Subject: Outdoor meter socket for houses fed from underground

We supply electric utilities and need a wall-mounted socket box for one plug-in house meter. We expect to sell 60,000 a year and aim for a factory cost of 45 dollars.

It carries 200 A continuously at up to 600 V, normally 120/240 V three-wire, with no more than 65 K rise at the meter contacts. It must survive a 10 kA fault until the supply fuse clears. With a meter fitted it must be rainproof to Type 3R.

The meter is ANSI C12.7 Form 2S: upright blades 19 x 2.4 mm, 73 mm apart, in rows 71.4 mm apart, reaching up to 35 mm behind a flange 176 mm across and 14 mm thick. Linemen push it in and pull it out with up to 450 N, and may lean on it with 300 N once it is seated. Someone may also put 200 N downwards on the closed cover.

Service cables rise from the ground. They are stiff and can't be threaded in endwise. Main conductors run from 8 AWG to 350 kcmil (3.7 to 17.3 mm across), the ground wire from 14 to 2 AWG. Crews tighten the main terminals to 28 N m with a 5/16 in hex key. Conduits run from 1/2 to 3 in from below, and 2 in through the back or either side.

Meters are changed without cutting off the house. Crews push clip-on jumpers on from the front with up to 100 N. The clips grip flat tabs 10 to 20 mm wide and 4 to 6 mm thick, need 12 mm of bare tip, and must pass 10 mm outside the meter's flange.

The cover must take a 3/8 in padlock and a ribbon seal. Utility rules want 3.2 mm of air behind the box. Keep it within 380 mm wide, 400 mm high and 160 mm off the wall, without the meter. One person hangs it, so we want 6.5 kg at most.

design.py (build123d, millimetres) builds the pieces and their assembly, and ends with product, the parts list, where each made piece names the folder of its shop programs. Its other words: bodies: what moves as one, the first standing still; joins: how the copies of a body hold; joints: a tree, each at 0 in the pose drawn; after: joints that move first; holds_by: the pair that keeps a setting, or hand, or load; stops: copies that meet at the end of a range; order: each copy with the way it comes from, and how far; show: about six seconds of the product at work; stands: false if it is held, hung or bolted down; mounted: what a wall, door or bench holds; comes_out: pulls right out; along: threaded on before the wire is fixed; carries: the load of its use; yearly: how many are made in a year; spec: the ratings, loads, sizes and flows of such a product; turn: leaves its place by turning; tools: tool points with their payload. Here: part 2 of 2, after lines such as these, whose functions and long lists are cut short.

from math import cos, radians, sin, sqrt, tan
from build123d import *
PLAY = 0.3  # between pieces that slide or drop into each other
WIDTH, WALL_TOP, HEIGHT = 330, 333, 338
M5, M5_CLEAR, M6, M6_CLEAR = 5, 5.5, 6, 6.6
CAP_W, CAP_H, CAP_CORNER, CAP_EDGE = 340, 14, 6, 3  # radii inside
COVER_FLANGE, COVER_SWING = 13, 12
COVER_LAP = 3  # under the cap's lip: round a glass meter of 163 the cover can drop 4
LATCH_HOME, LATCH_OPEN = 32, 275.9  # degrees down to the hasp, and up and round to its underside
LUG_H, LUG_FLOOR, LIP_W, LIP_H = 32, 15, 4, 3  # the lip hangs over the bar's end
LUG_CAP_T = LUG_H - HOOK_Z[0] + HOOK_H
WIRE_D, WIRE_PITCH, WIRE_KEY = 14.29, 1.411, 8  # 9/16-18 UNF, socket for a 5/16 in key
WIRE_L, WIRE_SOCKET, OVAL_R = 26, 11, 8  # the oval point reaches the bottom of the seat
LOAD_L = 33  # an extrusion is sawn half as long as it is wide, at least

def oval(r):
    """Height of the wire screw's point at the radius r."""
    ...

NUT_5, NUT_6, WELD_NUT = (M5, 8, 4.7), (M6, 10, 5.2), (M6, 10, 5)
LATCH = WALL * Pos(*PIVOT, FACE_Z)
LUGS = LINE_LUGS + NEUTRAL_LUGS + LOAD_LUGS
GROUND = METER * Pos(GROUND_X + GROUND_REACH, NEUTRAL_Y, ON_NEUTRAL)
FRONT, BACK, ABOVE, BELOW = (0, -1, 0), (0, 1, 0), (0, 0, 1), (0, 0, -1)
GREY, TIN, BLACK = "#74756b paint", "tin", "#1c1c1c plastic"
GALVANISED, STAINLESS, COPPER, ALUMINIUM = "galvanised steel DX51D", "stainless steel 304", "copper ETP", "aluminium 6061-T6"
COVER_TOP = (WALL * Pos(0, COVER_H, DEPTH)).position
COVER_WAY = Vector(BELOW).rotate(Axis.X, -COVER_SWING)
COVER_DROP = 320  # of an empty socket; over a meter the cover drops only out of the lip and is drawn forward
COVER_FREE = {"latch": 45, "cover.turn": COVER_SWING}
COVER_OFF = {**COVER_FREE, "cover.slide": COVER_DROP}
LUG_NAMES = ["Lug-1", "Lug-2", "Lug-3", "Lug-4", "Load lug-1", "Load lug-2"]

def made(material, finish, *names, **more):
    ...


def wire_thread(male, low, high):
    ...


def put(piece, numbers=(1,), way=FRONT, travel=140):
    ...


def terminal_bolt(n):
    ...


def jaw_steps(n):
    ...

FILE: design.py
def pole(n, side, bus_steps, inward):
    pair = [2 * n - 1, 2 * n]
    horn_steps = [put(f"{side} horn"), put("Horn washer", pair), put("Horn screw", pair), put("Horn nut", pair, BACK, 20)]
    return {"group": f"pole {n}", "steps": [
        {"group": f"bus {n}", "steps": bus_steps + horn_steps}, put(f"{side} block"), put("Bail", [n], BACK), put(f"@bus {n}", way=ABOVE),
        put("Load lug", [n], (inward, 0, -1), 40), *jaw_steps(pair[0]), *jaw_steps(pair[1]),
        put("Support", [n], BACK), put("Lug", [n]), *terminal_bolt(n + 4)]}


def nuts(*numbers):
    return [put("Conical washer", [n + 8 for n in numbers]), put("Nut", numbers)]


product = {
    "name": "Ringless meter socket, 200 A, outdoor",
    "yearly": 60000,
    "pieces": {
        **made(GALVANISED, GREY, "Body", "Bottom wall", "Floor plate", "Top cap", "Gutter", "Cover"),
        **made(GALVANISED, "zinc steel", "Bridge"),
        **made("structural steel S355", "zinc steel", "Blade guide"),
        **made("cold-heading steel C10C", "zinc steel", "Bush"),
        **made("spring steel", "zinc steel", "Bail"),
        **made(STAINLESS, "stainless steel", "Hasp", "Latch"),
        **made(STAINLESS, "stainless steel", "Latch rivet", set=True),
        **made("polyester film", "white plastic", "Label"),
        **made("BMC", BLACK, "Left block", "Right block", "Support"),
        **made("copper CuCr1Zr", TIN, "Jaw"),  # hard strip
        **made("stainless spring steel 301", "stainless steel", "Jaw spring", flexible=True),
        **made(COPPER, TIN, "Long bus", "Short bus", "Neutral bar", "Left horn", "Right horn"),  # half hard
        **made(ALUMINIUM, TIN, "Lug", "Load lug", "Ground lug"),
        **made(ALUMINIUM, TIN, "Lug cap", threads=wire_thread(False, LUG_H - LUG_CAP_T, LUG_H)),
        **made(ALUMINIUM, TIN, "Wire screw", threads=wire_thread(True, oval(WIRE_D / 2), WIRE_L)),  # waxed
        "Sleeve": {"bought": "heat-shrink busbar sleeve 30/12, 1 kV, 125 C", "material": "polyolefin", "finish": BLACK, "grams": 12},
        "Hasp rivet": {"bought": "RIVET 4x6", "material": STAINLESS, "finish": "stainless steel"},
        "Wave washer": {"bought": "DIN137 M5", "material": "stainless spring steel 301", "finish": "stainless steel"},  # drawn flat
        "Ground screw": {"bought": "ISO4026 M6x16", "finish": "zinc steel"},
        "Horn screw": {"bought": "ISO7045 M5x16", "finish": "blackened steel"},  # black zinc
        "Horn nut": {"bought": "ISO4032 M5", "finish": "zinc steel"},
        "Block screw": {"bought": "ISO7045 M5x20", "finish": "blackened steel"},  # black zinc
        "Terminal bolt": {"bought": "ISO4762 M6x20", "finish": "zinc steel"},
        "Neutral bolt": {"bought": "ISO4017 M6x14", "finish": "zinc steel"},
        "Stud": {"bought": "STUD M6x15", "finish": "zinc steel"},
        "Ground stud": {"bought": "STUD M6x20", "finish": "zinc steel"},
        "Nut": {"bought": "ISO4032 M6", "finish": "zinc steel"},
        "Jaw nut": {"bought": "square weld nut M6, DIN 928", "material": "cold-heading steel C10C", "finish": "zinc steel", "grams": 3,
                    "threads": [{"male": False, "d": M6, "pitch": 1, "from": (0, 0, 0), "to": (0, 0, WELD_NUT[2])}]},
        "Lock washer": {"bought": "spring lock washer M5, DIN 127 B, 5.1 x 9.2 x 1.2", "material": "zinc steel", "finish": "zinc steel", "grams": 0.4},
        "Horn washer": {"bought": "conical spring washer DIN 6796, 5.3 x 11 x 1.2", "material": "zinc steel", "finish": "blackened steel", "grams": 0.7},
        "Conical washer": {"bought": "conical spring washer DIN 6796, 6.4 x 14 x 1.5", "material": "zinc steel", "finish": "zinc steel", "grams": 1.4},
    },
    "bodies": {
        "box": ["Body-1"], "cover": ["Cover-1", "Label-1", "Wave washer-1"], "latch": ["Latch-1", "Latch rivet-1"],
        **{f"cap {n}": [f"Lug cap-{n}"] for n in range(1, 7)}, **{f"screw {n}": [f"Wire screw-{n}"] for n in range(1, 7)},
        "ground screw": ["Ground screw-1"],
    },
    "joins": [
        ["Bottom wall-1", "Body-1", "weld"], ["Top cap-1", "Body-1", "weld"], ["Gutter-1", "Top cap-1", "weld"],  # spot welds
        ["Floor plate-1", "Bottom wall-1", "weld"],
        *[[f"Jaw nut-{n}", f"Blade guide-{n}", "weld"] for n in range(1, 5)],  # projection welds, plated afterwards
        *[[f"Stud-{n}", "Body-1", "press"] for n in range(1, 10)], ["Ground stud-1", "Body-1", "press"],  # clinched by flush ribbed heads, drawn plain
        ["Latch rivet-1", "Latch-1", "stake"], ["Label-1", "Cover-1", "glue"],
        *[[f"Jaw spring-{n}", f"Jaw-{n}", "clamp"] for n in range(1, 5)],
    ],
    "joints": [
        # The hasp carries the fitted cover; off the box, a hand does
        {"name": "cover", "type": "turn-slide", "on": "box", "moves": "cover", "at": COVER_TOP,
         "axis": COVER_WAY, "about": (-1, 0, 0), "range": {"turn": [0, COVER_SWING], "slide": [0, COVER_DROP]},
         "after": COVER_FREE, "comes_out": True, "holds_by": ["Cover-1", "Hasp-1"]},
        {"name": "latch", "type": "hinge", "on": "cover", "moves": "latch", "at": LATCH.position, "axis": BACK,
         "range": [-LATCH_HOME, LATCH_OPEN], "holds_by": ["Wave washer-1", "Latch rivet-1"]},
        # The wire screw presses a cap into its lug's hooks; with the screw loose, a hand holds it
        *[{"name": f"cap {n}", "type": "slide", "on": "box", "moves": f"cap {n}", "at": p.position,
           "axis": p.y_axis.direction * (-1 if p.y_axis.direction.Z > 0 else 1), "range": [0, LOAD_L], "comes_out": True,
           "after": {**COVER_OFF, f"screw {n}": 360}, "holds_by": [f"Lug cap-{n}", LUG_NAMES[n - 1]]} for n, p in enumerate(LUGS, 1)],
        *[{"name": f"screw {n}", "type": "screw", "on": f"cap {n}", "moves": f"screw {n}", "at": p.position, "axis": FRONT,
           "pitch": WIRE_PITCH, "range": [0, 21 * 360], "after": COVER_OFF, "comes_out": True} for n, p in enumerate(LUGS, 1)],
        {"name": "ground screw", "type": "screw", "on": "box", "moves": "ground screw", "at": GROUND.position, "axis": FRONT,
         "pitch": 1, "range": [0, 17 * 360], "after": COVER_OFF, "comes_out": True},
    ],
    "stops": [
        {"joint": "latch", "at": -LATCH_HOME, "between": ["Latch-1", "Hasp-1"]},
        {"joint": "latch", "at": LATCH_OPEN, "between": ["Latch-1", "Hasp-1"]},
        {"joint": "cover.turn", "at": 0, "between": ["Cover-1", "Body-1"]},
        {"joint": "cover.turn", "at": COVER_SWING, "between": ["Cover-1", "Top cap-1"]},
        *[{"joint": f"screw {n}", "at": 0, "between": [f"Wire screw-{n}", name]} for n, name in enumerate(LUG_NAMES, 1)],
        {"joint": "ground screw", "at": 0, "between": ["Ground screw-1", "Ground lug-1"]},
    ],
    "order": [
        put("Body"), put("Stud", range(1, 10), BACK), put("Ground stud", way=BACK),
        {"group": "bottom", "steps": [put("Bottom wall"), put("Floor plate", way=ABOVE)]}, put("@bottom", way=BELOW),
        {"group": "top", "steps": [put("Top cap"), put("Gutter", way=BELOW)]}, put("@top", way=ABOVE),
        put("Hasp", way=BELOW), put("Hasp rivet", [1, 2], BELOW),  # after the powder coat, on a masked seat
        {"group": "neutral", "steps": [put("Neutral bar"), put("Lug", [3, 4]), put("Conical washer", [7, 8], BACK), put("Neutral bolt", [1, 2], BACK)]},
        put("@neutral"), put("Ground lug"), *nuts(9, 10), put("Ground screw"), put("Bridge"), *nuts(1, 2, 3, 4),
        pole(1, "Left", [put("Long bus"), {"put": ["Sleeve-1"], "along": "Long bus-1"}], 1),
        {"put": ["@pole 1"], "path": [(0, -14, 0), (0, 0, 6), (0, -140, 0)]},  # its bus goes in under the bridge's ear
        pole(2, "Right", [put("Short bus")], -1), put("@pole 2"),
        put("Lock washer", range(1, 5)), put("Block screw", range(1, 5)), *nuts(5, 6, 7, 8),  # tightened with a dummy meter in the jaws
        put("Lug cap", range(1, 5), BELOW, LOAD_L), put("Lug cap", [5], (1, 0, -1), LOAD_L), put("Lug cap", [6], (-1, 0, -1), LOAD_L),
        put("Wire screw", range(1, 7)),
        {"group": "cover", "steps": [put("Cover"), put("Label"), put("Latch"), put("Wave washer", way=BACK), put("Latch rivet", way=BACK)]},
        {"put": ["@cover"], "turn": {"at": COVER_TOP, "axis": (-1, 0, 0), "angle": 3},
         "path": [(0, 0, -COVER_LAP - PLAY), (0, -140, 0)]},
    ],
    "show": [
        {"move": {"latch": 70}, "seconds": 0.7}, {"move": {"cover.turn": COVER_SWING}, "seconds": 0.5},
        {"move": {"cover.slide": COVER_DROP}, "seconds": 1},
        {"move": {f"screw {n}": 1440 for n in range(1, 7)}, "seconds": 0.8},
        {"move": {f"cap {n}": 20 for n in range(1, 7)}, "seconds": 0.5}, {"move": {f"cap {n}": 0 for n in range(1, 7)}, "seconds": 0.5},
        {"move": {f"screw {n}": 0 for n in range(1, 7)}, "seconds": 0.6},
        {"move": {"cover.slide": 0}, "seconds": 0.9}, {"move": {"cover.turn": 0}, "seconds": 0.4},
        {"move": {"latch": -LATCH_HOME}, "seconds": 0.7},
    ],
    "stands": False,
    "mounted": ["Body-1"],
    "carries": [{"on": ["Bail-1", "Bail-2"], "newtons": 300, "way": BACK},  # the meter, pushed home and pulled out
                {"on": [f"Jaw-{n}" for n in range(1, 5)], "newtons": 450, "way": FRONT}],
    "spec": {
        "volts": 600, "amps": 200, "hz": 60, "ka": 10, "watts_lost": 15, "cooling": "AN", "use": "outdoor",  # fused by the supply
        "grams": 7200,
        "ip": "IP14",  # Type 3R, and only with a meter in the opening
        "size": [CAP_W, None, HEIGHT],
        "loads": [{"joint": f"screw {n}", "newton_metres": 28} for n in (1, 3, 5)],  # a line, a neutral and a load lug
        "mates": [[f"Jaw-{n}", "socket meter blade 19 x 2.4"] for n in range(1, 5)],
        # The cover is first swung off the hasp and dropped out of the lip; the meter follows it forward
        "swap": {"pull": FRONT, "grip": "Cover-1", "release": "latch", "live": True, "tools": False},
    },
}
